**Kick-off: treadmill gait trainer**

Our rehabilitation service needs a treadmill gait trainer with two powered leg orthoses and body-weight support, for people relearning to walk after a stroke or spinal injury. Today two therapists move the legs by hand and tire before the patient does. Our own workshops will build and maintain it, 40 a year.

**Patients**
- Up to 135 kg, 1.5 to 1.85 m tall, 330 to 450 mm across the hips.
- Wheelchairs up to 600 mm wide are pushed on from behind.

**Walking**
- Up to 3.2 km/h, in sessions through the whole day.
- Hip from 15° back to 35° forward, knee from straight to 70°.
- Over that travel, 25 N m continuous at the hip and 15 N m at the knee; short peaks of 150 and 80 N m.
- Toes must not drag.

**Weight support**
- Relief adjustable up to 80 kg, steady within ±50 N while the body rises and falls by 50 mm. The orthoses must follow that movement.
- Raise a seated patient by 800 mm within 20 s.

**Staff and hand support**
- A therapist of up to 100 kg sits beside each leg.
- Hand supports adjust from 900 to 1,050 mm above the walking surface.

**Room and supply**
- Training bay 3.6 x 2.3 m, ceiling 2.7 m. A 1.2 m aisle along one long side and 2 m of floor behind the bay are free for boarding.
- Nothing may be fixed to the building. Machine mass at most 700 kg.
- 230 V, 16 A outlet, rated input 2,600 W, detachable lead with an IEC 60320 C19 connector.

**Safety**
- Patient and therapist can each stop all motion. A power failure must not drop the patient, and staff must then be able to lower them.
- IEC 60601-1 and IEC 80601-2-78 apply.

We have fabrication, machining, joinery, finishing and electrical assembly in house, and regular suppliers for castings, mouldings, formed plastics, springs, textiles, heat treatment and circuit boards.

The designer's answer:

**What the patient range means**

I take the hip at 0.53 of body height and the thigh at 0.245. Hips then stand 795 to 981 mm above the belt, and thighs measure 368 to 453 mm. The full patient weighs 135 × 9.81 = 1,324 N.

**1. One column beside the patient**

A ceiling rail is ruled out. A portal over the belt puts a second upright close beside a therapist's seat. I use one column behind the patient's right side, with a boom to the rope.
- The rope hangs 815 mm from the column's middle, a moment of 1,079 N m. Two 160 × 40 × 4 mm uprights see about 10 MPa, so stiffness matters more than strength. A column 260 mm shorter would let the boom's tip sag by an estimated 5 mm; with this one, 2,188 mm tall, it sags by up to 5 × 2,188 / 1,928 = 5.7 mm, to be tested.
- Two outriggers put feet 860 mm to the right of the rope, and the left feet stand at 420 mm. The patient's load always falls between them.

**2. A belt that takes a wheelchair**

- The belt is 650 mm wide, in a 676 mm opening.
- The motor gives 6 N m × 4 / 0.040 m = 600 N. Friction under the full patient is about 331 N at a coefficient of 0.25.
- A ramp that fits the bay would rise 195 mm in 1,130 mm, close to 10°, and staff would push with 1,324 × 0.17 = 225 N for the patient alone. Mine is 1 in 12 and asks for 1,324 × 0.083 = 110 N. The chair can still run back if it is let go, so staff hold it all the way.
- This ramp makes the machine about 4.5 m long, so it lifts off for training, in two halves of about 21 kg that two people carry. Their ribs hook over a notched bar behind a landing, which stays on to cover the rear roller. Each half's weight lies far behind that hook, so a clamp lever at its outer edge locks it to a lug on the bar. The ramp reaches 0.9 m onto the free floor and leaves 1.1 m, where a wheelchair needs about 1.5 m to turn. The buyer must be asked for 0.4 m more, or the ramp must change.

**3. Relief from springs, hoisting from a winch**

An 80 kg counterweight bobbing ±25 mm at 1.7 Hz adds 80 × 2.85 = 228 N each way. Springs avoid that inertia.
- Each spring has 79,000 × 6⁴ / (8 × 48³ × 40) = 2.9 N/mm. The pair loads a moving sheave, which halves the force and doubles the rope's travel.
- A body movement of ±25 mm therefore changes the pull by ±36 N.
- A ball screw shifts the upper spring plate by 300 mm. At full squeeze the rope would carry 302 × 2.9 = 876 N. With 12.5 mm left for the float each way, the highest mean pull is 289.5 × 2.9 = 840 N; at the other end the rope is almost free.
- For hoisting, this plate runs down onto two pillars and locks the springs out. The winch pulls 55 / 0.034 = 1,618 N at 50 mm/s. The rope's travel of 1,260 mm takes 5.9 turns on the drum; with nearly three that always stay on, 8.8 × 8 = 70 mm of its 84 mm are filled.
- Brakes hold on power loss. A red knob releases the winch brake, and a centrifugal brake limits the descent to 0.14 m/s.

**4. Orthoses that float with the pelvis**

A vertical slide with a counterweight would add about 47 kg, as much as the orthoses themselves. I use a parallelogram with 650 mm links and a gas spring.
- It keeps the pelvis frame level and gives hip heights from 725 to 1,050 mm above the belt, enough to follow ±25 mm about 795 to 981 mm.
- The 1,720 N spring lifts 1,720 × 165 / 633 = 448 N at 13° below level and about 471 N at the top, against an estimated 461 N.
- A 12 mm pin locks the lift. If the whole patient hangs on it, it sees 1,324 × 650 / 130 = 6,620 N, or 59 MPa in shear.

**5. A gate that first moves straight back**

At the widest hip setting the cuff levers stand 372 mm from the middle and the handle posts 418 mm. A single hinge would swing the legs sideways into the posts. A beam hinged at both ends, with a tie rod, forms a four-bar that draws the orthoses back before turning them aside. The lift is locked first, and the legs hang straight.

**6. Screw struts at hip and knee**

A motor and gearbox on the joint axis for 150 N m would stand well over 100 mm out beside the hip. A ball screw with a 40 mm motor alongside lies in the leg's plane and keeps the hip cover within about 61 mm of it.

| | Hip | Knee |
|---|---|---|
| Lever, longest / shortest | 58 / 37 mm | 70 / 46 mm |
| Screw lead, belt ratio | 4 mm, 2.2 | 5 mm, 1.25 |
| Strut force, rated / peak | 861 / 4,921 N | 391 / 2,237 N |
| Worst torque, rated / peak | 32 / 182 N m | 18 / 103 N m |

- Held to 150 N m, the hip strut carries at most 150 / 0.037 = 4,054 N, which the 5 kN force sensor and 5.5 kN screw cover.
- The knee nut reaches 7,600 / 60 × 0.8 × 5 = 507 mm/s. I estimate that gait at 3.2 km/h needs about 500.
- Leg motors have no brakes: the rope holds the patient.

**7. Fitting and holding the leg**

- Thigh length adjusts from 350 to 470 mm, and the lower cuff from 240 to 340 mm below the knee, both in 10 mm steps. Square and rectangular bars cannot twist in their guides.
- A right- and left-hand screw moves both hips together. The gap between the hip pads runs from 298 to 458 mm.
- At 150 N m the thigh cuff takes 750 N, 159 mm inward of the rod's clamped leg. The 14 mm rod sees about 450 MPa, so it is hardened 42CrMo4.
- The thigh's cuff shell is 6 mm thick. One of 4 mm would see an estimated 225 MPa at that torque, and yield is only about 240 MPa; mine sees 225 × (4/6)² = 100 MPa.
- On its longest lever the hip motor's full peak is 4,921 × 0.058 = 285 N m, which would bring the rod to 450 × 285 / 150 = 855 MPa. The controller therefore limits the hip amplifiers to 150 N m at every hip angle. The knee's reach 2,237 × 0.070 = 157 N m and must be limited too, to 80 N m.
- A driven ankle would add mass where the leg moves fastest. Two springs a foot, up to 50 N each, lift the toes.

**8. Seats and hand supports**

- Each seat stands on a 10 mm steel plate that sweeps out from under the base. With 100 kg in mid-cushion, its narrow part sees 981 × 109 / (160 × 10² / 6) = 40 MPa.
- Handle posts slide by 378 mm, which sets the rails 806 to 1,184 mm above the belt.

**Making 40 a year**

- *Base, column, gate:* S235 box and plate, sawn, laser-cut and welded. Hinge bores are finished after welding, so that they line up.
- *Leg parts:* milled 6061 cheeks; 7075 for thigh bars and shanks. Telescope sleeves are sawn from bar and broached.
- *Leg covers and side decks:* formed ABS, since injection tools do not suit this volume. Walls need at least 3° of draft and generous radii. Plywood carries the load under the decks.
- *Cuff rods:* bent soft, then hardened.
- *Harness:* cut and sewn webbing, with loaded ends lapped by 75 mm.

**Bought parts and cables**

- Motors, screws, bearings, gas spring, winch, sensors, amplifiers and buckles are bought.
- An isolation transformer feeds the belt inverter and the 48 V and 24 V supplies.
- Both stop buttons act through a two-channel safety relay. It cuts the 48 V at once and lets the inverter brake the belt before its torque is removed.
- Looms follow the gate's hinge lines, where they only twist. Each leg unplugs at a box behind the hip.

**Assembly and service**

1. Weld the base; fit feet, rollers, bed, belt, motor and power units.
2. Fit decks, seats, hood and landing, then hook on the ramp's halves and clamp them.
3. Bolt on column and boom; fit spring unit and winch from the front.
4. Hang gate and tower, set the tie rod, then fit gas spring and links.
5. Build the pelvis frame; dowel and bolt on the legs.
6. Fit handles, harness and looms, reeve the rope, proof-load, and test every stop.

Boom sheaves come out through a hatch after their pins are drawn through plugged ports. The rope's lower pin also draws out.

**Check against the brief**

| Target | Verdict |
|---|---|
| 135 kg | Winch met, 1,618 N; rope strength to be set with its supplier and proof-loaded |
| 1.5 to 1.85 m | Met; on the tallest, the lower cuff sits about 115 mm above the ankle |
| Hips 330 to 450 mm | Met, 298 to 458 mm |
| Wheelchair 600 mm | Opening met, 676 mm; turning room open |
| 3.2 km/h all day | Belt force met; knee speed has 1% in hand, so speed and heating are to be tested; if it lags, the knee's belt ratio must drop |
| Hip and knee travel | Met, 20° back to 40° forward; 0 to 80° |
| Continuous torque | Drives met, 32 and 18 N m |
| Peak torque | Drives met, 182 and 103 N m; cuffs to be tested |
| Toe clearance | To be tested |
| Relief 80 kg, ±50 N | Rope's mean pull to 840 N and ±36 N calculated; friction to be tested. On the patient ±50 N is missed: the orthoses' inertia adds about 47 × 2.85 = 134 N each way, so they need a driven lift, which isn't in the model yet |
| 800 mm in 20 s | Time met, 800 / 50 = 16 s; height not shown: with the spreader clear of a seated head, a column 260 mm shorter would leave the tallest patient about 540 mm of lift; this one gives 540 + 260 = 800 mm, and the shortest 980 mm. That leaves nothing in hand, so the lift must be tried, and the column made up to 30 mm taller if it falls short; locking the springs takes up to 30 s and must be done before the patient is hooked on |
| Therapist 100 kg | Met, 40 MPa in the bracket with the load in mid-cushion and 97 MPa with it at the inner edge, against a yield of 235 MPa; sitting down hard can double this to 194 MPa, where an 8 mm plate would see 2 × 152 = 304 MPa |
| Hand supports | Met, 806 to 1,184 mm |
| Bay and ceiling | Met, about 2.5 × 2.00 m with the ramp lifted off for training; 2.66 m high |
| Boarding aisle | Met; the open tower reaches at most 0.48 m past the desk |
| Free-standing | Met in training: a therapist on the left seat's outer edge tips with 981 × 0.256 = 251 N m, against at least 610 × 9.81 × 0.42 = 2,513 N m; gate-open stability to be tested |
| 700 kg | Not shown: budget 610 kg, parts estimate 675 kg; to be weighed, and the base lightened if it is over |
| 2,600 W, C19 lead | Inlet met; about (533 + 880 + 150) / 0.75 = 2,084 W walking, to be measured |
| Stops and power loss | Provided; to be tested |
| Both standards | To be tested |

Two more points stay open. The spreader tops out about 410 mm above a 1.85 m patient's head, which still limits hoisting from standing. At the widest hip setting the legs pass close to the posts, so the gate must be tried at that setting. With 20 mm more pelvis frame and hip travel on each side they would clear by only an estimated 10 mm, and a hand could be crushed there. Turned by about 38° as it passes, the frame clears by 10 + 20 × cos 38° = 26 mm, just over the 25 mm that fingers need. A whole hand needs 100 mm, so before release the posts must move out or a guard must close the gap. A label on each handle arm, to keep hands off the rails while the gate moves, isn't in the model yet and wouldn't be enough alone.

design.py (build123d, millimetres) builds the pieces and their assembly, and ends with product, the parts list, where each made piece names the folder of its shop programs. Part 1 of 6:

FILE: design.py
"""Treadmill gait trainer: two driven leg orthoses on a swinging gate, a weight support in one column, and a treadmill."""

import math
from contextlib import contextmanager
from functools import cache

from build123d import *


# The patient faces -y; the rope and the hip axes lie at y = 0. Side +1 is the patient's right, at -x.
SIDES = {"right": 1, "left": -1}
BELT_Z = 200
DECK_Z = 215
PATIENT_KG = 135

STEEL, SHEET, TURNING, STAINLESS, SHAFT = "mild steel S235", "steel DC01", "free-cutting steel 11SMnPb30", "stainless steel 304", "hardened shaft steel"
ALU, HARD_ALU, PROFILE, SHEET_ALU = "aluminium 6061-T6", "aluminium 7075-T6", "aluminium 6063-T6", "aluminium 5052-H32"
WHITE, PANEL_GREY, GREY, BLACK, ORANGE = "#f4f3ec paint", "#dfe1df paint", "#a9abad paint", "#1c1c1e paint", "#e8622c paint"
COVER_WHITE, WEBBING, PADDING = "#f7f6f0 plastic", "#2c2b2d fabric", "#37383b rubber"

PITCH = {3: 0.5, 4: 0.7, 5: 0.8, 6: 1, 8: 1.25, 10: 1.5, 12: 1.75, 16: 2}
CLEAR = {3: 3.4, 4: 4.5, 5: 5.5, 6: 6.6, 8: 9, 10: 11, 12: 13.5}
PX, NX, PY, NY, PZ, NZ = (1, 0, 0), (-1, 0, 0), (0, 1, 0), (0, -1, 0), (0, 0, 1), (0, 0, -1)
CUT = Mode.SUBTRACT
TIGHT, SNUG = 0.03, 0.02  # how much holes for dowels and bushes, and for bearing rings, are under size
WEBBING_W, PLY = 38, 0.1  # the usual strap, and the gap between two of its own layers
SEAT_OVER = 0.012  # how much a shaft is over size, m5, where a bearing is pressed on


# ---------------------------------------------------------------- features

def polar(radius, angle):
    return radius * math.cos(math.radians(angle)), radius * math.sin(math.radians(angle))


def grid(xs, ys, zs=(0,)):
    return [(x, y, z) for x in xs for y in ys for z in zs]


def both(value, middle=0):
    return middle - value, middle + value


def stations(span, pitch):
    return range(span[0], span[1] + 1, pitch)


def level(points, z):
    return [(p[0], p[1], z) for p in points]


def facing(point, way, x=None):
    """The place at point whose z looks along way."""
    return Plane(origin=point, z_dir=way, x_dir=x).location


def block(xs, ys, zs, mode=Mode.ADD):
    (x0, x1), (y0, y1), (z0, z1) = sorted(xs), sorted(ys), sorted(zs)
    add(Solid.make_box(x1 - x0, y1 - y0, z1 - z0, Plane((x0, y0, z0))), mode=mode)


def boss(d, points, way, length, mode=Mode.ADD):
    add([Solid.make_cylinder(d / 2, length, Plane(origin=p, z_dir=way)) for p in points], mode=mode)


def drill(d, points, way, depth):
    boss(d, points, way, depth, CUT)


def tap(d, points, way, depth):
    """Blind tapped holes: the core is drilled three pitches deeper than the thread."""
    drill(d, points, way, depth)
    drill(round(d - PITCH[d] + 0.01, 1), points, way, depth + 3 * PITCH[d])


def countersink(d, points, way, depth):
    add([Solid.make_cone(d / 2, d / 2 - depth, depth, Plane(origin=p, z_dir=way)) for p in points], mode=CUT)


def trace(corners, closed=True):
    """Lines and tangent arcs through corners (x, y) or (x, y, radius)."""
    spots, edges, ends = [Vector(c[0], c[1]) for c in corners], [], []
    for i, corner in enumerate(corners):
        here, radius = spots[i], corner[2] if len(corner) > 2 else 0
        if not radius:
            ends.append((here, here, None))
            continue
        back, on = (spots[i - 1] - here).normalized(), (spots[(i + 1) % len(spots)] - here).normalized()
        half = math.acos(back.dot(on)) / 2
        start, end = here + back * (radius / math.tan(half)), here + on * (radius / math.tan(half))
        ends.append((start, end, Edge.make_three_point_arc(start, here + (back + on).normalized() * (radius / math.sin(half) - radius), end)))
    for i, (start, _, arc) in enumerate(ends):
        if (i or closed) and (start - ends[i - 1][1]).length > 1e-6:
            edges.append(Edge.make_line(ends[i - 1][1], start))
        if arc:
            edges.append(arc)
    return Wire(edges)


def outline(*corners):
    return Face(trace(corners))


def panel(xs, ys, radius=0):
    (x0, x1), (y0, y1) = sorted(xs), sorted(ys)
    return outline((x0, y0, radius), (x1, y0, radius), (x1, y1, radius), (x0, y1, radius))


def beside(corners, distance, closed=True):
    """The corners of the parallel line that lies distance to the left."""
    spots, moved = [Vector(c[0], c[1]) for c in corners], []
    for i, corner in enumerate(corners):
        into, out = spots[i] - spots[i - 1], spots[(i + 1) % len(spots)] - spots[i]
        if not closed:
            into, out = (out if i == 0 else into), (into if i == len(spots) - 1 else out)
        into, out = into.normalized(), out.normalized()
        spot = spots[i] + Vector(PZ).cross(into + out) * (distance / (1 + into.dot(out)))
        radius = corner[2] if len(corner) > 2 else 0
        moved.append((spot.X, spot.Y, radius and radius - distance * math.copysign(1, into.cross(out).Z)))
    return moved


def strip(corners, thickness):
    """The section of a bent strip whose right-hand face follows the corners."""
    other = beside(corners, thickness, False)
    ends = [Edge.make_line(corners[i][:2], other[i][:2]) for i in (0, -1)]
    return Face(Wire([*trace(corners, False).edges(), *trace(other, False).edges(), *ends]))


def sewn_eye(hole, thickness, lap):
    """The middle line of a strap's end that comes up, goes round a bar at the origin, and is folded back and sewn onto itself over the length lap."""
    r, neck = (hole + thickness) / 2, eye_neck(hole)
    ply = r - thickness - PLY
    return [(r, r, r), (-r, r, r), (-r, -0.3 * neck, 3 * thickness), (ply, -0.8 * neck, 3 * thickness), (ply, -neck - lap)]


def eye_neck(hole):
    """How far under an eye's middle its lap begins."""
    return hole + 12


def cinch(bar, thickness):
    """The middle line of webbing that comes down, goes round an adjuster's bar at the origin, and leaves upward under the next bar, pinched against itself."""
    r = (bar + thickness) / 2
    standing = r + thickness + PLY
    return [(standing, -r, r), (-r, -r, r), (-r, r, r), (r, r, r)]


def webbing(corners, thickness, width=WEBBING_W):
    """Along its middle line."""
    pull(strip(beside(corners, -thickness / 2, False), thickness), both(width / 2))


def wrap(r1, r2, distance):
    """The outline round two wheels, the second at x = distance."""
    angle = math.degrees(math.acos((r1 - r2) / distance))
    (x1, y1), (x2, y2) = polar(r1, angle), polar(r2, angle)
    return Face(Wire([Edge.make_three_point_arc((x1, y1), (-r1, 0), (x1, -y1)), Edge.make_line((x1, -y1), (distance + x2, -y2)),
                      Edge.make_three_point_arc((distance + x2, -y2), (distance + r2, 0), (distance + x2, y2)), Edge.make_line((distance + x2, y2), (x1, y1))]))


def pull(sketch, span, plane=Plane.XY, mode=Mode.ADD):
    """Extrudes a sketch between two heights over a plane."""
    extrude(plane.offset(min(span)) * sketch, amount=max(span) - min(span), dir=plane.z_dir, mode=mode)


def turned(*profile, at=Location(), mode=Mode.ADD):
    """Revolves corners (radius, z) about z."""
    add(at * Solid.revolve(Plane.XZ * outline(*profile), 360, Axis.Z), mode=mode)


def box_section(width, height, wall, span):
    """Hollow section along z, with corners of twice the wall."""
    pull(panel(both(width / 2), both(height / 2), 2 * wall), span)
    pull(panel(both(width / 2 - wall), both(height / 2 - wall), wall), span, mode=CUT)


def tube(d, bore, span):
    turned((bore / 2, span[0]), (d / 2, span[0]), (d / 2, span[1]), (bore / 2, span[1]))


def inset(corners, distances):
    """The corners of an outline each of whose sides has moved inward by its own distance."""
    spots, moved = [Vector(c[0], c[1]) for c in corners], []
    for i, corner in enumerate(corners):
        into, out = (spots[i] - spots[i - 1]).normalized(), (spots[(i + 1) % len(spots)] - spots[i]).normalized()
        turn = into.cross(out).Z
        spot = spots[i] + (out * distances[i - 1] - into * distances[i]) / turn
        moved.append((spot.X, spot.Y, corner[2]))
    return moved


def shell_body(corners, depth, edge, draft, bulges=(), wall=0, under=0):
    """The body of a formed cover over z = 0, or with wall the room in it. draft: one angle, or one for each side. bulges: (corners, height) of pads that rise from its back."""
    with BuildPart() as body:
        if isinstance(draft, tuple):
            leans = [math.radians(angle) for angle in draft]
            loft([Plane.XY.offset(z) * outline(*inset(beside(corners, wall), [wall / math.cos(a) - wall + z * math.tan(a) for a in leans])) for z in (-under, depth - wall)], ruled=True)
        else:
            lean = math.radians(draft)
            rim = outline(*beside(corners, wall / math.cos(lean) - under * math.tan(lean)))
            extrude(Plane.XY.offset(-under) * rim, amount=depth - wall + under, dir=PZ, taper=draft)
        fillet(body.edges().group_by(Axis.Z)[-1], edge - wall)
        for pad, height in bulges:
            with BuildPart() as bulge:
                extrude(Plane.XY.offset(depth - wall - 6) * outline(*beside(pad, wall * math.tan(math.radians(25)))), amount=height + 6, dir=PZ, taper=40)
                fillet(bulge.edges().group_by(Axis.Z)[-1], 9 - wall)
    return body.part


# ---------------------------------------------------------------- parts list, places and order of assembly

PIECES, PLACES, BODIES = {}, {}, {"frame": []}
JOINS, JOINTS, STOPS, LOOPS, COUPLES, DRIVES, SPRINGS, CABLES = [], [], [], [], [], [], [], []
BENCHES = [[]]


def listed(entry):
    def enter(make):
        folder = make.__name__.removeprefix("make_")
        PIECES[folder.replace("_", " ").capitalize()] = entry if "bought" in entry else {"folder": folder, **entry}
        return cache(make)
    return enter


def made(material, finish, **more):
    return listed({"material": material, "finish": finish, **more})


def bought(name, material, finish, grams, **more):
    return listed({"bought": name, "material": material, "finish": finish, "grams": grams, **more})


def threads(d, points, way, length, male=False, pitch=None):
    return [{"male": male, "d": d, "pitch": pitch or PITCH[d], "from": list(p), "to": list(Vector(p) + Vector(way) * length)} for p in points]


def turn_by(place, way):
    return [round(v, 6) for v in (place * Pos(*way)).position - place.position]


def together(count):
    """The last steps are one: the parts of a bought unit go in at once."""
    steps = BENCHES[-1]
    steps[-count:] = [{**steps[-count], "put": [copy for step in steps[-count:] for copy in step["put"]]}]


class Link:
    """One body of the machine, with the frame in which its pieces are placed."""

    def __init__(self, body, frame=Location()):
        self.body, self.frame = body, frame
        BODIES.setdefault(body, [])

    def moved(self, place=Location(), body=None):
        return Link(body or self.body, self.frame * place)

    def point(self, *point):
        return [round(v, 4) for v in (self.frame * Pos(*point)).position]

    def way(self, way):
        return turn_by(self.frame, way)

    def at(self, *points):
        return [(self.body, self.point(*p)) for p in points]

    def via(self, point, way):
        return [self.body, self.point(*point), self.way(way)]

    def way_in(self, way, travel, then):
        moves = then if isinstance(then, list) else [then]
        return {"path": [[v * travel for v in way], *map(self.way, moves)]} if then else {"from": way, "travel": travel}

    def put(self, piece, *places, way=None, travel=60, then=None, step=None, **joins):
        """One step of the order. The copies would leave along way, or up their own z, and then aside; joins: weld=copy, press=copy and so on."""
        places = [self.frame * (p if isinstance(p, Location) else Pos(*p)) for p in places or [Location()]]
        PLACES.setdefault(piece, []).extend(places)
        copies = [f"{piece}-{len(PLACES[piece]) - len(places) + i + 1}" for i in range(len(places))]
        BODIES[self.body] += copies
        for kind, others in joins.items():
            JOINS.extend([copy, other, kind] for copy in copies for other in ([others] if isinstance(others, str) else others))
        BENCHES[-1].append({"put": copies, **(step or self.way_in(self.way(way) if way else turn_by(places[0], PZ), travel, then))})
        return copies[0] if len(copies) == 1 else copies

    def standard(self, piece, norm, *places, **how):
        PIECES[piece] = {"bought": norm, "finish": "bright steel"}
        return self.put(piece, *places, **how)

    def screws(self, kind, d, length, points, head=PZ, travel=None, then=None):
        norm = {"Cap": "ISO4762", "Button": "ISO7380", "Sunk": "ISO10642", "Set": "ISO4026"}[kind]
        return self.standard(f"{kind} screw M{d}x{length}", f"{norm} M{d}x{length}", *[facing(p, head) for p in points], travel=travel or length + 4, then=then)

    def dowel(self, d, length, point, way, into):
        return self.standard(f"Dowel {d}x{length}", f"ISO2338 {d}x{length}", facing(point, way), travel=length + 10, press=into)

    def hard_pin(self, d, length, point, way, into):
        piece = f"Hard pin {d}x{length}"
        PIECES[piece] = {"bought": f"hardened dowel pin ISO 8734, {d} m6 x {length}", "material": "bearing steel", "finish": "bright steel", "grams": round(0.0062 * d * d * length, 1)}
        return self.put(piece, facing(point, way), travel=length + 10, press=into)

    def rivet_nuts(self, d, points, way, into):
        self.put(f"Rivet nut {d}", *[facing(p, way) for p in points], travel=25, crimp=into)

    def bearing(self, size, place, other, **how):
        """A sealed ball bearing: the inner ring on this link, the outer on the other."""
        inner = self.standard(f"Bearing {size} inner", f"BEARING {size}", place, **how)
        outer = self.moved(body=other.body).standard(f"Bearing {size} outer", f"BEARING {size}", place)
        together(2)
        return inner, outer

    def plunger(self, name, pieces, travel, place, drawn=False):
        """An index plunger whose hexagon lies at place. Gives its pin, which is out unless it is drawn back."""
        bolt = self.moved(place * Pos(0, 0, travel * drawn), name)
        parts = [self.put(pieces[0], place), bolt.put(pieces[1])]
        together(2)
        bolt.joint(name, "slide", self, PZ, (-travel, 0) if drawn else (0, travel), holds_by=parts)
        return parts[1]

    def locked_plunger(self, name, seat, wall):
        """A telescope's plunger, with its lock nut on seat and its thread's end half a millimetre off the bar behind the wall."""
        self.standard("Thin nut M12x1.5", "ISO4035 M12x1.5", seat)
        return self.plunger(name, ("Plunger body 6", "Plunger pin 6"), INDEX_PIN, seat * Pos(0, 0, PLUNGERS[INDEX_PIN][1] + 0.5 - wall))

    def joint(self, name, kind, on, axis, span=None, at=(0, 0, 0), **more):
        JOINTS.append({"name": name, "type": kind, "on": on.body, "moves": self.body, "at": self.point(*at), "axis": self.way(axis), **({"range": list(span)} if span else {}), **more})

    @contextmanager
    def group(self, name, way, travel, then=None):
        """What is put inside is built on a bench, then brought in as one."""
        BENCHES.append([])
        yield
        steps = BENCHES.pop()
        BENCHES[-1] += [{"group": name, "steps": steps}, {"put": ["@" + name], **self.way_in(self.way(way), travel, then)}]


def stops(joint, span, low, high=None):
    STOPS.extend({"joint": joint, "at": at, "between": list(pair)} for at, pair in zip(span, (low, high or low)))


def cable(d, finish, *through):
    CABLES.append({"d": d, "finish": finish, "through": list(through)})


# ---------------------------------------------------------------- standard parts

CAP_HEADS = {3: (5.5, 2.5), 4: (7, 3), 5: (8.5, 4), 6: (10, 5), 8: (13, 6), 10: (16, 8), 12: (18, 10)}  # head, key
BUTTON_HEADS = {3: (5.7, 1.65, 2), 4: (7.6, 2.2, 2.5), 5: (9.5, 2.75, 3), 6: (10.5, 3.3, 4), 8: (14, 4.4, 5)}  # head, height, key
NUTS = {"Thin nut M8x1": (8, 13, 4), "Thin nut M12x1": (12, 18, 6), "Thin nut M12x1.5": (12, 18, 6), "Lock nut M12": (12, 18, 10.8, 14.4),
        "Thin nut M8": (8, 13, 4), "Thin nut M12": (12, 18, 6), "Thin nut M16": (16, 24, 8), "Thin nut M20x1.5": (20, 30, 10)}  # thread, flats, height, collar
RIVET_NUTS = {5: (7, 12, 6), 6: (9, 14, 6.5), 8: (11, 16, 8)}  # hole, length as set, thread
BEARINGS = {6003: (17, 22.8, 35, 10), 6004: (20, 27, 42, 12), 6201: (12, 18.4, 32, 10), 6204: (20, 28.6, 47, 14)}  # bore, inner ring, outside, width
PLUNGERS = {6: (12, 20, 14, 7, 25, 24)}  # by pin and travel: thread, its length, flats, their height, knob, its height
INDEX_PIN, INDEX_PITCH, INDEX_DEPTH = 6, 10, 7  # the holes of all telescopes
STOP_GROOVE_W = 6  # for the tip of an M5 stop screw
SUNK_HEAD = 2.24  # ISO 10642, in diameters
TICK_W = 1.5


def hexagon(flats):
    return outline(*[polar(flats / math.sqrt(3), a) for a in range(0, 360, 60)])


def screw_tip(d, length):
    return (0, -length), (0.38 * d, -length), (d / 2, 0.12 * d - length)


@cache
def make_cap_screw(d, length):
    head, key = CAP_HEADS[d]
    with BuildPart() as screw:
        turned(*screw_tip(d, length), (d / 2, 0), (head / 2, 0), (head / 2, d), (0, d))
        pull(hexagon(key), (0.45 * d, d), mode=CUT)
    return screw.part


@cache
def make_button_screw(d, length):
    head, height, key = BUTTON_HEADS[d]
    with BuildPart() as screw:
        turned(*screw_tip(d, length), (d / 2, 0), (head / 2, 0), (head / 2, 0.2 * height), (0.38 * head, 0.7 * height), (0.65 * key, height), (0, height))
        pull(hexagon(key), (0.3 * height, height), mode=CUT)
    return screw.part


@cache
def make_sunk_screw(d, length):
    with BuildPart() as screw:
        turned(*screw_tip(d, length), (d / 2, (1 - SUNK_HEAD) * d / 2), (SUNK_HEAD * d / 2, 0), (0, 0))
        pull(hexagon(BUTTON_HEADS[d][2]), (-0.4 * d, 0), mode=CUT)
    return screw.part


@cache
def make_set_screw(d, length):
    with BuildPart() as screw:
        turned(*screw_tip(d, length), (d / 2, 0), (0, 0))
        pull(hexagon(d / 2), (-0.4 * d, 0), mode=CUT)
    return screw.part


@cache
def make_dowel(d, length):
    with BuildPart() as dowel:
        boss(d, [(0, 0, 0)], PZ, length)
        chamfer(dowel.edges().filter_by(GeomType.CIRCLE), d / 10)
    return dowel.part


@cache
def make_nut(name):
    d, flats, height, *collar = NUTS[name]
    with BuildPart() as nut:
        pull(hexagon(flats), (0, height))
        for top in collar:
            boss(0.94 * flats, [(0, 0, 0)], PZ, top)
        Hole(d / 2)
    return nut.part


@cache
def make_inner_ring(bore, ring, outside, width):
    with BuildPart() as inner:
        tube(ring, bore, (0, width))
    return inner.part


@cache
def make_outer_ring(bore, ring, outside, width):
    with BuildPart() as outer:
        tube(outside, outside - ring + bore, (0, width))
        tube(outside, ring + 0.1, (0.3, width - 0.3))  # balls and seals
    return outer.part


def clamping_lever(d, stud, reach):
    hub, height = 1.15 * d, 3.2 * d
    with BuildPart() as lever:
        turned(*screw_tip(d, stud), (d / 2, 0), (0.83 * d, 0), (0.83 * d, 4), (hub, 4), (0.9 * hub, height, 2), (0, height))
        pull(outline((0, height - 11), (reach, height + 4, 2), (reach, height + 10, 2), (0, height - 2)), both(0.7 * d), Plane.XZ)
    return lever.part


@bought("ratchet clamp handle 45, stud M6 x 20", "zinc", BLACK, 38, threads=threads(6, [(0, 0, 0)], NZ, 20, True))
def make_cuff_lever():
    return clamping_lever(6, 20, 45)


@bought("ratchet clamp handle 63, stud M8 x 25", "zinc", BLACK, 80, threads=threads(8, [(0, 0, 0)], NZ, 25, True))
def make_handle_lever():
    return clamping_lever(8, 25, 63)


@bought("ratchet clamp handle 78, stud M10 x 32", "zinc", BLACK, 140, threads=threads(10, [(0, 0, 0)], NZ, 32, True))
def make_swivel_lever():
    return clamping_lever(10, 32, 78)


@bought("ratchet clamp handle 78, stud M12 x 20 with brass pad", "zinc", BLACK, 150, threads=threads(12, [(0, 0, 0)], NZ, 20, True))
def make_rail_lever():
    return clamping_lever(12, 20, 78)


PLUNGER = {6: "index plunger M12x1.5, pin 6, travel 6, no rest position"}


def plunger_body(pin):
    d, length, flats, height, *_ = PLUNGERS[pin]
    with BuildPart() as part:
        pull(hexagon(flats), (0, height))
        turned((0, -length), (d / 2 - 0.9, -length), (d / 2, 0.9 - length), (d / 2, 0), (0, 0))
        Hole(pin / 2 + 0.03)
    return part.part


def plunger_pin(pin):
    _, length, _, low, knob, height = PLUNGERS[pin]
    with BuildPart() as part:
        turned((0, -length - pin), (pin / 2 - 0.5, -length - pin), (pin / 2, 0.5 - length - pin), (pin / 2, low), (0.3 * knob, low), (0.3 * knob, low + 0.35 * height),
               (knob / 2, low + 0.6 * height, 2), (knob / 2, low + height, 6), (0, low + height))
    return part.part


@bought(PLUNGER[6], "zinc steel", "zinc steel", 20, threads=threads(12, [(0, 0, 0)], NZ, 20, True, 1.5))
def make_plunger_body_6():
    return plunger_body(6)


@bought(PLUNGER[6], "steel", "black plastic", 17)
def make_plunger_pin_6():
    return plunger_pin(6)


def stop_groove(span):
    """The centres of the ends of a groove in which a stop screw travels over span."""
    inset = (STOP_GROOVE_W - 5) / 2 - 0.02
    return min(span) + inset, max(span) - inset


def cut_stop_groove(ends, face, floor):
    """Along y, in the face at that x."""
    with BuildSketch(Plane.YZ.offset(floor), mode=Mode.PRIVATE) as groove, Locations((sum(ends) / 2, 0)):
        SlotCenterToCenter(ends[1] - ends[0], STOP_GROOVE_W)
    extrude(groove.sketch, amount=face - floor, dir=PX, mode=CUT)


def hole_plug(d, head, wall):
    with BuildPart() as part:
        turned((0, 0), (d / 2 - 1.2, 0), (d / 2 - 1.2, -wall - 3), (d / 2 - 0.5, -wall - 3), (d / 2 + 0.4, -wall - 0.1), (d / 2 - 0.05, -wall - 0.1), (d / 2 - 0.05, 0),
               (head / 2, 0), (head / 2, 1.5, 1.2), (0, 1.5))
        block(both(d), both(1), (-wall - 3, 0), CUT)
        block(both(1), both(d), (-wall - 3, 0), CUT)
    return part.part


@bought("hole plug 12 mm, flat head 15.5, panel to 3.5", "PA6", COVER_WHITE, 0.5, flexible=True)
def make_hole_plug_12():
    return hole_plug(12, 15.5, 3.5)


@bought("hole plug 20 mm, flat head 24, panel 0.8 to 3.2", "PA6", "#c9cbc8 plastic", 1.2, flexible=True)
def make_hole_plug_20():
    return hole_plug(20, 24, 3)


@bought("hole plug 30 mm, flat head 35, panel 0.8 to 3.2", "PA6", COVER_WHITE, 2.4, flexible=True)
def make_hole_plug_30():
    return hole_plug(30, 35, 3)


def rivet_nut(d):
    hole, length, thread = RIVET_NUTS[d]
    with BuildPart() as nut:
        tube(hole, d, (-length, 0))
        drill(d + 1, [(0, 0, 0)], NZ, length - thread)
    return nut.part


def rivet_nut_entry(d, grams):
    _, length, thread = RIVET_NUTS[d]
    return bought(f"blind rivet nut M{d}, knurled, countersunk head", "zinc steel", "zinc steel", grams, threads=threads(d, [(0, 0, -length)], PZ, thread))


@rivet_nut_entry(5, 2)
def make_rivet_nut_5():
    return rivet_nut(5)


@rivet_nut_entry(6, 4)
def make_rivet_nut_6():
    return rivet_nut(6)


@rivet_nut_entry(8, 6)
def make_rivet_nut_8():
    return rivet_nut(8)


def washer(bore, outside, thickness):
    with BuildPart() as part:
        tube(outside, bore, (0, thickness))
    return part.part


def make_washer_m4():
    return washer(4.3, 9, 0.8)


def make_washer_m8():
    return washer(8.4, 16, 1.6)


def make_washer_m10():
    return washer(10.5, 20, 2)


@bought("large washer ISO7093 M5, 15 x 1, zinc steel", "zinc steel", "blackened steel", 1.2)
def make_webbing_washer():
    return washer(5.3, 15, 1)


def grommet(bore, hole, wall):
    with BuildPart() as ring:
        lip = hole / 2 + min(2.5, hole / 10)
        turned((bore / 2, -wall - 2), (lip, -wall - 2, 1), (lip, -wall), (hole / 2, -wall), (hole / 2, 0), (lip, 0), (lip, 2.5, 1.5), (bore / 2, 2.5))
    return ring.part


# ---------------------------------------------------------------- base and treadmill

BEAM, BEAM_X, BEAM_Y, BEAM_Z = (80, 150, 4), 420, (-1220, 850), 125  # section, place of the side beams
BEAM_IN, BEAM_OUT, BEAM_LOW, BEAM_TOP = BEAM_X - BEAM[0] / 2, BEAM_X + BEAM[0] / 2, BEAM_Z - BEAM[1] / 2, BEAM_Z + BEAM[1] / 2
OUTRIGGER_Y, OUTRIGGER_L = (340, 640), 440
CROSS, CROSS_Y, CROSS_Z = (80, 50, 4), (-1180, -990, -200, *OUTRIGGER_Y, 800), 75  # one lies in line with each outrigger
CROSS_TOP = CROSS_Z + CROSS[1] / 2
SADDLE_T, SADDLE_LAP, SADDLE_UNDER, SADDLE_WINGS = 6, 150, 36, (185, 128)  # the wings' heights outside and inside the beam
PLINTH_AT, PLINTH, PLINTH_TOP = (-675, 490), (250, 380, 6), 220
PAD_T, SEAT_PAD_T, FOOT_PAD_T, DECK_T = 12, 15, 20, 3
DECK_X, DECK_Y, SKIRT_Z = (338, 540), (-761, 870), 105
DECK_SHELL = dict(corners=[(DECK_X[0] - 40, DECK_Y[0] - 40, 30), (DECK_X[1], DECK_Y[0] - 40, 30), (DECK_X[1], DECK_Y[1], 60), (DECK_X[0] - 40, DECK_Y[1], 30)],
                  depth=DECK_Z - SKIRT_Z, edge=16, draft=3)  # as formed, before its inner side and its front end are trimmed off
DECK_SCREW_X, DECK_SCREW_Y, DECK_PAD_T = 490, (-690, -100, 550), 15  # from beneath, into the deck's board
POST_X, POST_Y, POST_FOOT_D, POST_PAD = 463, 728, 106, (108, 160)
POST_SCREWS = grid(both(18), both(18))
FEET = grid(both(BEAM_X), (-1140, 770)) + grid([-BEAM_OUT - OUTRIGGER_L + 40], OUTRIGGER_Y)
ROLLER_Y, ROLLER_D, ROLLER_HALF = (-850, 600), 80, 328
CROWN, CROWN_L = 0.4, 160  # both ends of a roller taper, so that the belt keeps to the middle
BELT_W, BELT_T = 650, 2
ROLLER_PIN_Z = 16  # from the tube's end to the cross pin that turns it
ROLLER_Z = BELT_Z - BELT_T - ROLLER_D / 2
AXLE_D, FORK_T, FORK_OUT = 20, 25, 45
HUB_FACE, PULLEY_FACE = 4, 24  # from the tube's end to the outer side of the bearing
BED_Y, LEDGE_Y, BED_T, BED_RUBBER = (-776, 546), (-738, 508), 18, 6
EDGE_STRIP, EDGE_STRIP_Y, EDGE_GAP, EDGE_RELIEF = (50, 8), (-755, 625), 4, 3  # beside the belt, and on over the rear roller's ends
BED_SCREW_X = BELT_W / 2 + EDGE_GAP + EDGE_STRIP[0] / 2
BED_SCREWS = grid(both(BED_SCREW_X), (-705, -115, 475))
ROLLER_RELIEF = Plane.XY.offset(EDGE_RELIEF) * panel(both(EDGE_STRIP[0] / 2 + 12), (ROLLER_Y[1] - ROLLER_D / 2, EDGE_STRIP_Y[1] + 12), 10)
LEDGE_TOP = BELT_Z - BELT_T - BED_T - BED_RUBBER
SHELF_T = 10
SHELF_TOP = CROSS_TOP + SHELF_T
SHELF = Link("frame", Pos(0, 0, SHELF_TOP))
BELT_MOTOR_Y, BELT_MOTOR_H, BELT_MOTOR_FEET = -1085, 84, grid((110, 230), both(68))
DRIVE_PULLEY_D, BELT_RATIO, DRIVE_BELT_X = 130, 4, 341
HOOD_Y, HOOD_TOP, HOOD_WALL, HOOD_DRAFT, HOOD_PILLAR = (-1222, -762), 328, 3, 5, 125
HOOD_SCREWS = grid(both(BEAM_X), (-1150, -850))
APRON_SCREWS = grid((-300, 0, 300), BEAM_Y[:1], [CROSS_Z])
INLET_AT, EARTH_AT = (-300, HOOD_Y[0], 165), (-358, -1200, 0)
APRON_STUD = facing((EARTH_AT[0], HOOD_Y[0] + 2, 200), PY, PX)
BEAM_LOOMS = {"power": ((-955, 150), (470, 80)), "bus": ((-925, 115), (490, 115)), "control": ((-915, 150), (510, 80))}  # into the right beam and out of it
RAMP_Y, RAMP_T, LANDING_RIB_X = (642, 875, 902, 3242), 5, (-280, 0, 280)  # the landing's front and back, then top and toe of a slope of 1 in 12
RAMP_HALF, RAMP_RIB_X = 225, both(140)  # the ramp lifts off in two halves
RAMP_BAR_Y, RAMP_BAR_Z = 890, (100, 130, 150)  # their ribs hook over this bar; its underside, the floor of its notches, its top
RAMP_LEVER, RAMP_LUG_T = (940, 120), 12  # a lever clamps each half's outer rib to a lug on the bar
RAMP_CLEAT_Y = CROSS_Y[-1] + CROSS[0] / 2
RAMP_SCREWS = [(x, RAMP_CLEAT_Y + RAMP_T, z) for x, _, z in APRON_SCREWS if x]
SEAT_AT, SEAT, SEAT_Z = (520, -412), (312, 272), 294
SEAT_BOLT_Y, SEAT_SCREWS, SEAT_PLATE_T, SEAT_PLATE_W = 55, grid(both(80), both(55)), 10, (160, 260)  # the plate's width at the foot and under the cushion
SEAT_UNDER, SEAT_SLANT, SEAT_KNEE_X = BEAM_LOW - SEAT_PAD_T - SEAT_PLATE_T, 18, 676
SEAT_LINE = [(BEAM_X - 35, SEAT_UNDER), (SEAT_KNEE_X - (SEAT_Z - SEAT_UNDER) * math.tan(math.radians(SEAT_SLANT)), SEAT_UNDER, 148), (SEAT_KNEE_X, SEAT_Z, 40), (SEAT_AT[0] - 148, SEAT_Z)]
SEAT_FLARE = (76, 152)  # down the slant from its upper corner
AMPLIFIER_EARS = grid(both(58), [0])
POWER_UNITS = {  # place on the drive shelf, size
    "Isolation transformer": ((-270, -1064), (165, 185, 180)), "Drive supply": ((-148, -1085), (64, 215, 125)), "Logic supply": ((-82, -1140), (40, 110, 100)),
    "Safety relay": ((-82, -1005), (45, 80, 100)), "Belt inverter": ((-8, -1140), (76, 110, 150)), "Contactor": ((-8, -1005), (45, 70, 85)),
    "Input module": ((42, -1005), (40, 70, 85)), "Braking resistor": ((160, -968), (160, 26, 60))}


def ears(size):
    return grid(both(size[0] / 2 + 7), [0]) if size[0] > size[1] else grid([0], both(size[1] / 2 + 7))


@made(STEEL, WHITE)
def make_side_beam():
    width, height, wall = BEAM
    with BuildPart() as part:
        pull(panel(both(width / 2), both(height / 2), 2 * wall), [-y for y in BEAM_Y], Plane.XZ)
        pull(panel(both(width / 2 - wall), both(height / 2 - wall), wall), [-y for y in BEAM_Y], Plane.XZ, CUT)
        drill(RIVET_NUTS[8][0], [(0, y, height / 2) for _, y, _ in HOOD_SCREWS[:2]], NZ, wall)
        for s, spots in zip((1, -1), zip(*BEAM_LOOMS.values())):
            drill(25, [(s * width / 2, y, z - BEAM_Z) for y, z in spots], (-s, 0, 0), wall)
    return part.part


@bought("rubber grommet, bore 14, hole 25, wall 4", "rubber", "black rubber", 5)
def make_beam_grommet():
    return grommet(14, 25, BEAM[2])


def cross_tube(span):
    width, height, wall = CROSS
    pull(panel(both(width / 2), both(height / 2), 2 * wall), span, Plane.YZ)
    pull(panel(both(width / 2 - wall), both(height / 2 - wall), wall), span, Plane.YZ, CUT)


@made(STEEL, WHITE)
def make_cross_member():
    with BuildPart() as part:
        cross_tube(both(BEAM_IN))
        drill(RIVET_NUTS[6][0], [(x, -CROSS[0] / 2, 0) for x, _, _ in APRON_SCREWS], PY, CROSS[2])
    return part.part


@made(STEEL, WHITE)
def make_outrigger():
    with BuildPart() as part:
        cross_tube((-OUTRIGGER_L, 0))
    return part.part


@made(STEEL, WHITE)
def make_beam_saddle():
    half, corner, (outer, inner) = BEAM[0] / 2, 2 * BEAM[2], SADDLE_WINGS
    end, low, lap = half + SADDLE_LAP, BEAM_LOW - SADDLE_UNDER, CROSS_TOP - 12
    with BuildPart() as part:  # takes the column's moment round the side beam, from an outrigger's web to its cross member's
        pull(outline((-end, BEAM_LOW + 10, 6), (-half - 40, low, 40), (half + 40, low, 40), (end, BEAM_LOW + 10, 6), (end, lap, 6), (half + 55, lap, 30), (half + 8, inner, 4), (half, inner),
                     (half, BEAM_LOW, corner), (-half, BEAM_LOW, corner), (-half, outer), (-half - 10, outer, 4), (-half - 72, lap, 20), (-end, lap, 6)), both(SADDLE_T / 2), Plane.XZ)
    return part.part


@made(STEEL, WHITE)
def make_plinth():
    with BuildPart() as part:
        box_section(*PLINTH, (CROSS_TOP, PLINTH_TOP - FOOT_T))
    return part.part


@made(STEEL, WHITE)
def make_plinth_top():
    with BuildPart() as part:
        pull(panel(both(PLINTH[0] / 2 + 8, PLINTH_AT[0]), both(PLINTH[1] / 2 + 8, PLINTH_AT[1]), 16), (0, FOOT_T))
        for d, spots in ((12, FOOT_BOLTS), (10.1, FOOT_DOWELS), (40, [FOOT_LOOM])):
            drill(d, [COLUMN.point(*p) for p in spots], PZ, FOOT_T)
    return part.part


def box_plug(width, height, wall):
    with BuildPart() as part:  # the shank has springy ribs
        pull(panel(both(width / 2), both(height / 2), 2 * wall), (0, 5))
        fillet(part.edges().group_by(Axis.Z)[-1], 3)
        pull(panel(both(width / 2 - wall + 0.04), both(height / 2 - wall + 0.04), wall + 0.04), (-16, 0))
        pull(panel(both(width / 2 - wall - 3), both(height / 2 - wall - 3), 2), (-16, 2), mode=CUT)
    return part.part


@bought("rectangular tube plug 150 x 80 x 4", "LDPE", "white plastic", 60)
def make_beam_plug():
    return box_plug(*BEAM)


@bought("rectangular tube plug 80 x 50 x 4", "LDPE", "white plastic", 23)
def make_outrigger_plug():
    return box_plug(*CROSS)


@made(STEEL, WHITE)
def make_deck_pad():
    root = BEAM_OUT - DECK_SCREW_X
    with BuildPart() as part:
        pull(outline((root, -30), (18, -18, 10), (18, 18, 10), (root, 30)), (-DECK_PAD_T, 0))
        Hole(3.5)
    return part.part


@made(STEEL, WHITE)
def make_post_pad():
    with BuildPart() as part:
        pull(panel(both(POST_PAD[0] / 2), both(POST_PAD[1] / 2), 4), (0, PAD_T))
        drill(8, POST_SCREWS, PZ, PAD_T)
    return part.part


@made(STEEL, WHITE)
def make_foot_pad():
    with BuildPart() as part:
        pull(panel(both(28), both(28), 4), (0, FOOT_PAD_T))
        Hole(8)
    return part.part


@made(STEEL, WHITE)
def make_seat_pad():
    with BuildPart() as part:
        pull(panel(both(30), both(80), 4), (0, SEAT_PAD_T))
        drill(10, grid(both(15), both(SEAT_BOLT_Y)), PZ, SEAT_PAD_T)
    return part.part


@bought("levelling foot 80, M16 x 30, rubber sole, 15 kN", "steel", "black rubber", 320, threads=threads(16, [(0, 0, 20)], PZ, 30, True))
def make_levelling_foot():
    with BuildPart() as part:
        turned((0, 0), (40, 0), (40, 8), (14, 20), (8, 20), (8, BEAM_LOW - 0.5), (0, BEAM_LOW - 0.5))
    return part.part


@made(STEEL, WHITE)
def make_axle_fork():
    slot = AXLE_D / 2 + 0.15
    with BuildPart() as part:
        pull(outline((-30, -26, 4), (FORK_OUT, -26, 4), (FORK_OUT, 26, 4), (-30, 26, 4), (-30, slot, 2), (24, slot, slot), (24, -slot, slot), (-30, -slot, 2)), both(FORK_T / 2))
        drill(CLEAR[8], [(FORK_OUT, 0, 0)], NX, 30)
    return part.part


@made(STEEL, WHITE)
def make_bed_ledge():
    with BuildPart() as part:
        block((-14, BEAM_IN - BED_SCREW_X), LEDGE_Y, (-10, 0))
        drill(6, [(0, y, 0) for _, y, _ in BED_SCREWS[:3]], NZ, 10)
    return part.part


@made("rubber NR", "black rubber")
def make_bed_rubber():
    with BuildPart() as part:
        block(both(14), LEDGE_Y, (0, BED_RUBBER))
        drill(7, [(0, y, 0) for _, y, _ in BED_SCREWS[:3]], PZ, BED_RUBBER)
    return part.part


@made("rubber NR", "black rubber")
def make_deck_rubber():
    with BuildPart() as part:  # bears the side deck's inner edge on the edge strip
        block(both(14), both(280), (BELT_Z - BELT_T + EDGE_STRIP[1], DECK_Z - DECK_T))
    return part.part


@made("plywood", BLACK)
def make_running_bed():
    with BuildPart() as part:
        pull(panel(both(375), BED_Y, 6), (0, BED_T))
        drill(CLEAR[6], BED_SCREWS, PZ, BED_T)
    return part.part


@made(ALU, "black anodised aluminium")
def make_edge_strip():
    width, height = EDGE_STRIP
    with BuildPart() as part:  # shuts the slot between belt and side deck, and with it the way to the rear roller's nip
        block(both(width / 2), EDGE_STRIP_Y, (0, height))
        extrude(ROLLER_RELIEF, amount=EDGE_RELIEF, dir=NZ, mode=CUT)
        drill(CLEAR[6], [(0, y, 0) for _, y, _ in BED_SCREWS[:3]], PZ, height)
    return part.part


def roller_taper(end):
    return [(ROLLER_D / 2, end * (ROLLER_HALF - CROWN_L)), (ROLLER_D / 2 - CROWN, end * ROLLER_HALF)][::end]


@made(STEEL, "zinc steel")
def make_roller_tube():
    r = ROLLER_D / 2
    with BuildPart() as part:
        turned((r - 4, ROLLER_HALF), (r - 4, -ROLLER_HALF), *roller_taper(-1), *roller_taper(1))
        drill(6, grid([0], [ROLLER_D / 2], both(ROLLER_HALF - ROLLER_PIN_Z)), NY, 10)
    return part.part


def roller_end(*rim):
    """The hub's spigot lies under z = 0, the tube's end."""
    face, seat, spigot = rim[-1][1], (BEARINGS[6204][2] - SNUG) / 2, ROLLER_D / 2 - 4.1
    with BuildPart() as part:
        turned((20, -24), (spigot - 1, -24), (spigot, -23), (spigot, 0), *rim, (seat + 0.6, face), (seat, face - 0.6), (seat, face - 14), (20, face - 14))
        drill(6 - TIGHT, [(0, 0, -ROLLER_PIN_Z)], PX, ROLLER_D / 2)
    return part.part


@made(ALU, "aluminium")
def make_roller_hub():
    return roller_end((ROLLER_D / 2 - CROWN, 0), (ROLLER_D / 2 - CROWN, HUB_FACE))


@made(ALU, "aluminium")
def make_roller_pulley():
    return roller_end((DRIVE_PULLEY_D / 2, 0), (DRIVE_PULLEY_D / 2, PULLEY_FACE))


@made("steel C45", "zinc steel")
def make_roller_axle():
    with BuildPart() as part:
        Cylinder((AXLE_D + SEAT_OVER) / 2, 2 * BEAM_IN - 1)
        drill(8, grid([-AXLE_D], [0], both(BEAM_IN - FORK_T / 2)), PX, 2 * AXLE_D)
    return part.part


def axle_spacer(face):
    """Fills the axle between a bearing's inner ring and the fork, and so takes the belt's side thrust."""
    return washer(AXLE_D + 0.3, 28, BEAM_IN - FORK_T - ROLLER_HALF - face - 0.2)


@made(ALU, "aluminium")
def make_hub_spacer():
    return axle_spacer(HUB_FACE)


@made(ALU, "aluminium")
def make_pulley_spacer():
    return axle_spacer(PULLEY_FACE)


@bought("running belt, PVC on polyester, 2 x 650, endless 3150", "rubber", "#2f302f rubber", 4900, flexible=True)
def make_running_belt():
    return belt(ROLLER_D / 2, ROLLER_D / 2, ROLLER_Y[1] - ROLLER_Y[0], BELT_T, BELT_W)


TO_BELT_MOTOR = Vector(0, BELT_MOTOR_Y - ROLLER_Y[0], SHELF_TOP + BELT_MOTOR_H - ROLLER_Z)
BELT_MOTOR = "treadmill motor 230 V 1.1 kW, 6 N m, with flywheel, ribbed pulley and encoder"


@bought("ribbed belt 8 PJ 737", "rubber", "black rubber", 60, flexible=True)
def make_ribbed_belt():
    return belt(DRIVE_PULLEY_D / 2, DRIVE_PULLEY_D / 2 / BELT_RATIO, TO_BELT_MOTOR.length, 3, 18)


@bought(BELT_MOTOR, "steel", "#2d6a9f paint", 8500)
def make_belt_motor_stator():
    with BuildPart() as part:
        turned((0, 52), (28, 52), (28, 72), (54, 72, 6), (54, 290, 6), (8.6, 290), (8.6, 270), (35, 270), (35, 92), (0, 92), at=Rot(0, 90, 0))
        block((90, 250), both(90), (-BELT_MOTOR_H, 10 - BELT_MOTOR_H))
        block((100, 240), both(30), (-BELT_MOTOR_H, -42))
        with BuildSketch(Plane.XY.offset(-BELT_MOTOR_H)), Locations(*BELT_MOTOR_FEET):
            SlotCenterToCenter(20, CLEAR[8], rotation=90)  # the motor slides here to tension the ribbed belt
        extrude(amount=10, mode=CUT)
    return part.part


@bought(BELT_MOTOR, "cast iron", "grey steel", 7000)
def make_belt_motor_rotor():
    pulley = DRIVE_PULLEY_D / 2 / BELT_RATIO
    with BuildPart() as part:
        turned((0, 92.1), (34.5, 92.1), (34.5, 269.9), (8.5, 269.9), (8.5, 296), (80, 296), (80, 326), (pulley, 326), (pulley, 354), (0, 354))
    return part.part


@made(STEEL, WHITE)
def make_drive_shelf():
    with BuildPart() as part:
        pull(panel(both(BEAM_IN - 10), (-1214, -952), 6), (0, SHELF_T))
        drill(8, [(x, y + BELT_MOTOR_Y, 0) for x, y, _ in BELT_MOTOR_FEET], PZ, SHELF_T)
        drill(4, [(x + dx, y + dy, 0) for (x, y), size in POWER_UNITS.values() for dx, dy, _ in ears(size)], PZ, SHELF_T)
        drill(5, [EARTH_AT], PZ, SHELF_T)
    return part.part


@bought("earth stud M5 x 20 with ring lug, toothed washers and nut", "brass C360", "brass", 9, threads=threads(5, [(0, 0, 0)], NZ, 6, True))
def make_earth_stud():
    with BuildPart() as part:
        add(make_bonding_stud())
        turned(*screw_tip(5, 6), (2.5, 0), (0, 0))
    return part.part


@bought("earth weld stud M5 x 14 with ring lug, toothed washers and nut", "mild steel S235", "copper", 7)
def make_bonding_stud():
    with BuildPart() as part:
        turned((0, 0), (5, 0), (5, 3), (2.5, 3), (2.5, 14), (0, 14))
        pull(hexagon(8), (3, 7))
        block(both(3), (0, 20), (1, 2))
        boss(6, [(0, 11, 4)], PY, 9)
    return part.part


@made(SHEET, WHITE)
def make_belt_guard():
    with BuildPart() as part:  # keeps fingers from the front roller and its drive belt
        pull(strip([(CROSS_Y[1] + CROSS[0] / 2, CROSS_Z), (LEDGE_Y[0], CROSS_Z, 4), (LEDGE_Y[0], ROLLER_Z - ROLLER_D / 2 - BELT_T - 5)], 2), (-BELT_W / 2 - 5, BEAM_IN), Plane.YZ)
    return part.part


def unit(size, holes, fins=0):
    """An electrical unit on a 2 mm foot, with its terminal strip on top."""
    x, y, height = size[0] / 2, size[1] / 2, size[2]
    with BuildPart() as part:
        block(both(x), both(y), (0, height - 8))
        block(both(max(x, *(p[0] + 6 for p in holes))), both(max(y, *(p[1] + 6 for p in holes))), (0, 2))
        block(both(x - 4), (4 - y, 16 - y), (0, height))
        for i in range(fins):
            block(both(x - 6), both(1.5, 26 - y + 8 * i), (height - 10, height), CUT)
        drill(CLEAR[4], holes, PZ, 2)
    return part.part


def power_unit(name, fins=0):
    return unit(POWER_UNITS[name][1], ears(POWER_UNITS[name][1]), fins)


@bought("medical isolation transformer 230 V to 230 V, 3500 VA, cased, with inrush limiter, thermal cut-out and three fused outputs", "steel", BLACK, 27000)
def make_isolation_transformer():
    return power_unit("Isolation transformer")


@bought("enclosed power supply 230 V to 48 V 33 A 1600 W, current limited, with built-in fan", "aluminium", "aluminium", 2300)
def make_drive_supply():
    return power_unit("Drive supply", 20)


@bought("enclosed power supply 230 V to 24 V 6 A 150 W", "aluminium", "aluminium", 600)
def make_logic_supply():
    return power_unit("Logic supply", 9)


@bought("two-channel safety relay 24 V with instant and delayed contacts, watchdog input and manual reset", "PC-ABS V0", "#e6c21a plastic", 350)
def make_safety_relay():
    return power_unit("Safety relay")


@bought("fieldbus input module 24 V 2 W, eight inputs, two bus ports, with feed-through terminals", "PC-ABS V0", "grey plastic", 160)
def make_input_module():
    return power_unit("Input module")


@bought("motor inverter 230 V 1.5 kW with two fieldbus ports, encoder input, quick stop, brake chopper and safe torque off", "PC-ABS V0", "dark grey plastic", 1400)
def make_belt_inverter():
    return power_unit("Belt inverter", 9)


@bought("braking resistor 50 ohm, 1.5 kJ a stop, aluminium cased, with thermal cut-out", "aluminium", "aluminium", 400)
def make_braking_resistor():
    return power_unit("Braking resistor")


@bought("DC contactor, two poles 80 A, coil 24 V", "PC-ABS V0", "grey plastic", 450)
def make_contactor():
    return power_unit("Contactor")


@bought("servo amplifier for brushed and brushless motors, 48 V, 10 A, 30 A peak, with Hall and encoder inputs and brake output", "aluminium", "#30343a paint", 260)
def make_servo_amplifier():
    return unit(AMPLIFIER, AMPLIFIER_EARS, 6)


@bought("shunt regulator for a 48 V bus, threshold 56 V, 10 W, 300 W peak", "aluminium", "#30343a paint", 90)
def make_shunt_regulator():
    return unit(SHUNT, AMPLIFIER_EARS, 2)


@bought("covered two-pole distribution block 58 V 100 A with six blade fuses", "PA6-GF30 V0", "black plastic", 120)
def make_fuse_block():
    return unit(SHUNT, AMPLIFIER_EARS)


@bought("real-time controller 24 V 30 W with analogue, encoder and bus inputs", "aluminium", "aluminium", 1600)
def make_controller():
    return unit(CONTROLLER, CONTROLLER_EARS, 20)


@bought("mains inlet IEC 60320 C20, 230 V 16 A, with filter, switch and fuse, snap-in", "PA6-GF30 V0", "black plastic", 150)
def make_mains_inlet():
    with BuildPart() as part:
        pull(panel(both(36), both(19), 3), (0, 3))
        block(both(33), both(16), (-40, 0))
        block(both(33.5), both(5), (-6, -2))
        block((-28, 0), both(11), (-18, 3), CUT)
        block((8, 28), both(10), (3, 6))
    return part.part


def fit_units(tray, piece, spots, holes):
    tray.put(piece, *spots, travel=160)
    tray.screws("Cap", 4, 8, [(x + dx, y + dy, 2) for x, y in spots for dx, dy, _ in holes], travel=160)


POST_OPENING = Face(Wire.make_circle(POST_FOOT_D / 2 + 1, Plane((POST_X, POST_Y, DECK_SHELL["depth"] - DECK_T - 1))))


@made("ABS", COVER_WHITE)
def make_side_deck_left():
    with BuildPart() as part:  # one smooth skin from the hood to the ramp
        formed(DECK_SHELL, wall=DECK_T)
        block((DECK_X[0], DECK_X[1] + 1), (DECK_Y[0], DECK_Y[1] + 1), (-1, DECK_Z), Mode.INTERSECT)
        extrude(POST_OPENING, amount=2 * DECK_T, dir=PZ, mode=CUT)
    return part.part


@made("ABS", COVER_WHITE)
def make_side_deck_right():
    return mirrored(make_side_deck_left(), Plane.YZ)

@made("plywood", "plywood")
def make_deck_board():
    inner, outer, front, back = BEAM_IN + 2, DECK_X[1] - 22, DECK_Y[0] + 4, DECK_Y[1] - 24
    pad_x, pad_y, strip_end = POST_X - POST_PAD[0] / 2 - 5, POST_Y - POST_PAD[1] / 2 - 5, EDGE_STRIP_Y[1] + 5
    with BuildPart() as part:  # bonded under the skin, and bears whoever steps on it
        pull(outline((inner, front, 3), (outer, front, 3), (outer, pad_y, 3), (pad_x, pad_y, 8), (pad_x, back, 3), (DECK_X[0] + 2, back, 3), (DECK_X[0] + 2, strip_end, 3), (inner, strip_end, 8)), both(PAD_T / 2))
        drill(9.5, grid([DECK_SCREW_X], DECK_SCREW_Y, [-PAD_T / 2]), PZ, PAD_T)
    return part.part


@bought("screw-in nut for wood, M6 x 10, outer thread 12 x 3.5, without flange", "zinc", "zinc", 3,
        threads=threads(6, [(0, 0, -4)], NZ, 6) + threads(12, [(0, 0, 0)], NZ, 10, True, -3.5))
def make_wood_insert():
    with BuildPart() as part:
        tube(12, 6, (-10, 0))
        pull(hexagon(6.2), (-4, 0), mode=CUT)
    return part.part


@made(SHEET, WHITE)
def make_apron():
    half, (front, back) = DECK_X[1], HOOD_Y
    with BuildPart() as part:
        pull(strip([(-half, back), (-half, front, 30), (half, front, 30), (half, back)], 2), (BEAM_LOW, DECK_Z - 1))
        drill(CLEAR[6], APRON_SCREWS, NY, 2)
        block(both(33.1, INLET_AT[0]), (front, front + 2), both(16.1, INLET_AT[2]), CUT)
        for x in range(-200, 201, 16):  # air for the supplies and the motor
            block(both(2, x), (front, front + 2), (130, 195), CUT)
    return part.part


def hood_body(wall=0, under=0):
    """The hood's outside over its rim at z = 0, or with wall the room in it. Its middle slopes down to the belt."""
    height, lean = HOOD_TOP - DECK_Z, math.radians(HOOD_DRAFT)
    rim = [(x, y, 30) for x, y in ((-DECK_X[1], HOOD_Y[0]), (DECK_X[1], HOOD_Y[0]), (DECK_X[1], HOOD_Y[1]), (-DECK_X[1], HOOD_Y[1]))]
    with BuildPart() as body:
        extrude(Plane.XY.offset(-under) * outline(*beside(rim, wall / math.cos(lean) - under * math.tan(lean))), amount=height - wall + under, dir=PZ, taper=HOOD_DRAFT)
        fillet(body.edges().group_by(Axis.Z)[-1], 16 - wall)
        slope = Plane(origin=(0, HOOD_Y[1], 22), x_dir=PX, z_dir=(0, *polar(1, 150)))
        bay = extrude(slope.offset(-100) * outline(*beside([(-295, 0, 14), (295, 0, 14), (327, 120), (-327, 120)], -wall)), amount=400, dir=slope.z_dir, mode=CUT)
        walls = bay.shell()
        fillet([e for f in body.faces() if walls.distance_to(f.center()) > 0.1 for e in f.edges() if walls.distance_to(e @ 0.5) < 0.01], 10 - wall)
    return body.part


@made("ABS V0", COVER_WHITE)
def make_hood():
    with BuildPart() as part:
        add(hood_body())
        add(hood_body(HOOD_WALL, 1), mode=CUT)
        drill(CLEAR[8], level(HOOD_SCREWS, HOOD_TOP - DECK_Z), NZ, HOOD_WALL)
    return part.part


HOOD_LIP = facing((0, HOOD_Y[1] - HOOD_WALL / math.cos(math.radians(HOOD_DRAFT)), DECK_Z), (0, *polar(-1, HOOD_DRAFT)), PX)


@made("ABS", "black plastic")
def make_hood_lip():
    with BuildPart() as part:  # closes the gap over the belt to 5 mm
        pull(panel(both(BEAM_IN + 15), (-10, 8), 2), (0, 3))
    return part.part


@bought("hexagon standoff M8 x 125, male and female", "zinc steel", "zinc steel", 140, threads=threads(8, [(0, 0, 0)], NZ, 16, True) + threads(8, [(0, 0, HOOD_PILLAR)], NZ, 24))
def make_hood_pillar():
    return standoff(8, HOOD_PILLAR, 13)


@bought("body washer 8.4 x 24 x 2", STAINLESS, "stainless steel", 6)
def make_hood_washer():
    return washer(8.4, 24, 2)


RAMP_LINE = [(RAMP_Y[3], RAMP_T + 0.1), (RAMP_Y[2], BELT_Z, 100), (RAMP_Y[1], BELT_Z)]


@made(SHEET_ALU, "#2f302f paint")
def make_ramp():
    with BuildPart() as part:
        pull(strip(RAMP_LINE, RAMP_T), both(RAMP_HALF - 1), Plane.YZ)
    return part.part


@made(SHEET_ALU, "#2f302f paint")
def make_ramp_rib():
    (y2, z2, _), knee, (y0, z0, _) = beside(RAMP_LINE, RAMP_T, False)
    near, far, roof = RAMP_BAR_Y - 0.5, RAMP_BAR_Y + RAMP_T + 0.5, RAMP_BAR_Z[1] + 0.5
    toe = (y2 - 80, z2 + 80 * (z0 - z2) / (y2 - knee[0]))
    with BuildPart() as part:  # hooks over the landing's bar, and stands on the floor
        pull(outline(toe, knee, (y0 + 2, z0), (y0 + 2, roof - 22), (near, roof - 22), (near, roof), (far, roof), (far, 0), (toe[0], 0)), both(RAMP_T / 2), Plane.YZ)
        drill(CLEAR[8], [(-RAMP_T / 2, *RAMP_LEVER)], PX, RAMP_T)
    return part.part


@made(SHEET_ALU, "#2f302f paint")
def make_landing():
    with BuildPart() as part:  # stays on, and covers the rear roller
        block(both(DECK_X[0] - 2), (RAMP_Y[0], RAMP_Y[1] - 1), (BELT_Z - RAMP_T, BELT_Z))
    return part.part


@made(SHEET_ALU, "#2f302f paint")
def make_landing_rib():
    front, top = RAMP_Y[0] + 12, BELT_Z - RAMP_T
    near, far = RAMP_CLEAT_Y - CROSS[0] - 1, RAMP_CLEAT_Y + RAMP_T
    with BuildPart() as part:  # hooks over the rear cross member, and bears the ramp's upper edge
        pull(outline((RAMP_BAR_Y, top), (front, top), (front, 160), (near - 25, 60), (near, 60), (near, CROSS_TOP), (far, CROSS_TOP), (far, 0), (RAMP_BAR_Y, 0)), both(RAMP_T / 2), Plane.YZ)
    return part.part


@made(SHEET_ALU, "#2f302f paint")
def make_ramp_bar():
    low, floor, top = RAMP_BAR_Z
    with BuildPart() as part:  # its notches keep the ramp from sliding aside
        block(both(380), (RAMP_BAR_Y, RAMP_BAR_Y + RAMP_T), (low, top))
        for middle in both(RAMP_HALF):
            for x in RAMP_RIB_X:
                block(both(3, middle + x), (RAMP_BAR_Y, RAMP_BAR_Y + RAMP_T), (floor, top), CUT)
    return part.part


@made(ALU, "#2f302f paint")
def make_ramp_lug():
    (y, z), root = RAMP_LEVER, RAMP_BAR_Y + RAMP_T
    with BuildPart() as part:
        pull(outline((root, z - 20), (y + 15, z - 20, 10), (y + 15, z + 20, 10), (root, z + 20)), both(RAMP_LUG_T / 2), Plane.YZ)
        drill(8, [(-RAMP_LUG_T / 2, y, z)], PX, RAMP_LUG_T)
    return part.part


@made(SHEET_ALU, "#2f302f paint")
def make_ramp_cleat():
    with BuildPart() as part:
        block(both(320), (RAMP_CLEAT_Y, RAMP_CLEAT_Y + RAMP_T), both(20, CROSS_Z))
        drill(CLEAR[6], RAMP_SCREWS, NY, RAMP_T)
    return part.part


@made(ALU, "aluminium")
def make_threshold():
    with BuildPart() as part:
        block(both(DECK_X[0] - 2), (RAMP_Y[0] - 15, RAMP_Y[0]), (BELT_Z - RAMP_T, BELT_Z))
    return part.part


@made(STEEL, ORANGE)
def make_seat_bracket():
    (foot, top), (first, last), (out, up) = SEAT_PLATE_W, SEAT_FLARE, polar(1, 90 - SEAT_SLANT)
    side = [(-100, top / 2, 0), (first, top / 2, 60), (last, foot / 2, 60), (400, foot / 2, 0)]
    with BuildPart() as part:  # sweeps out from under the side beam, and widens as it rises
        pull(strip(SEAT_LINE, SEAT_PLATE_T), both(top), Plane.XZ)
        pull(outline(*side, *[(u, -v, r) for u, v, r in side[::-1]]), both(400), Plane((SEAT_KNEE_X, 0, SEAT_Z), (-out, 0, -up), (up, 0, -out)), Mode.INTERSECT)
        block((SEAT_LINE[-1][0], SEAT_AT[0] + 40), both(top / 2), (SEAT_Z - SEAT_PLATE_T, SEAT_Z))
        fillet([edge for edge in part.edges().filter_by(Axis.Z) if edge.center().X < BEAM_X], 18)
        drill(CLEAR[10], grid(both(15, BEAM_X), both(SEAT_BOLT_Y), [SEAT_UNDER]), PZ, SEAT_PLATE_T)
        drill(CLEAR[6], [(SEAT_AT[0] + x, y, SEAT_Z) for x, y, _ in SEAT_SCREWS], NZ, SEAT_PLATE_T)
    return part.part


SEAT_SHELL = dict(corners=[(sx * SEAT[0] / 2, sy * SEAT[1] / 2, 24) for sx, sy in ((-1, -1), (1, -1), (1, 1), (-1, 1))], depth=44, edge=10, draft=0)


@made("plywood", "plywood")
def make_seat_board():
    with BuildPart() as part:
        pull(outline(*beside(SEAT_SHELL["corners"], 1)), (0, 18))
        drill(8, SEAT_SCREWS, PZ, 18)
    return part.part


@bought("tee nut M6 x 17", "zinc steel", "zinc steel", 5, threads=threads(6, [(0, 0, 1)], NZ, 18))
def make_tee_nut():
    with BuildPart() as part:
        turned((3, -17), (4, -17), (4, 0), (9.5, 0), (9.5, 1), (3, 1))
    return part.part
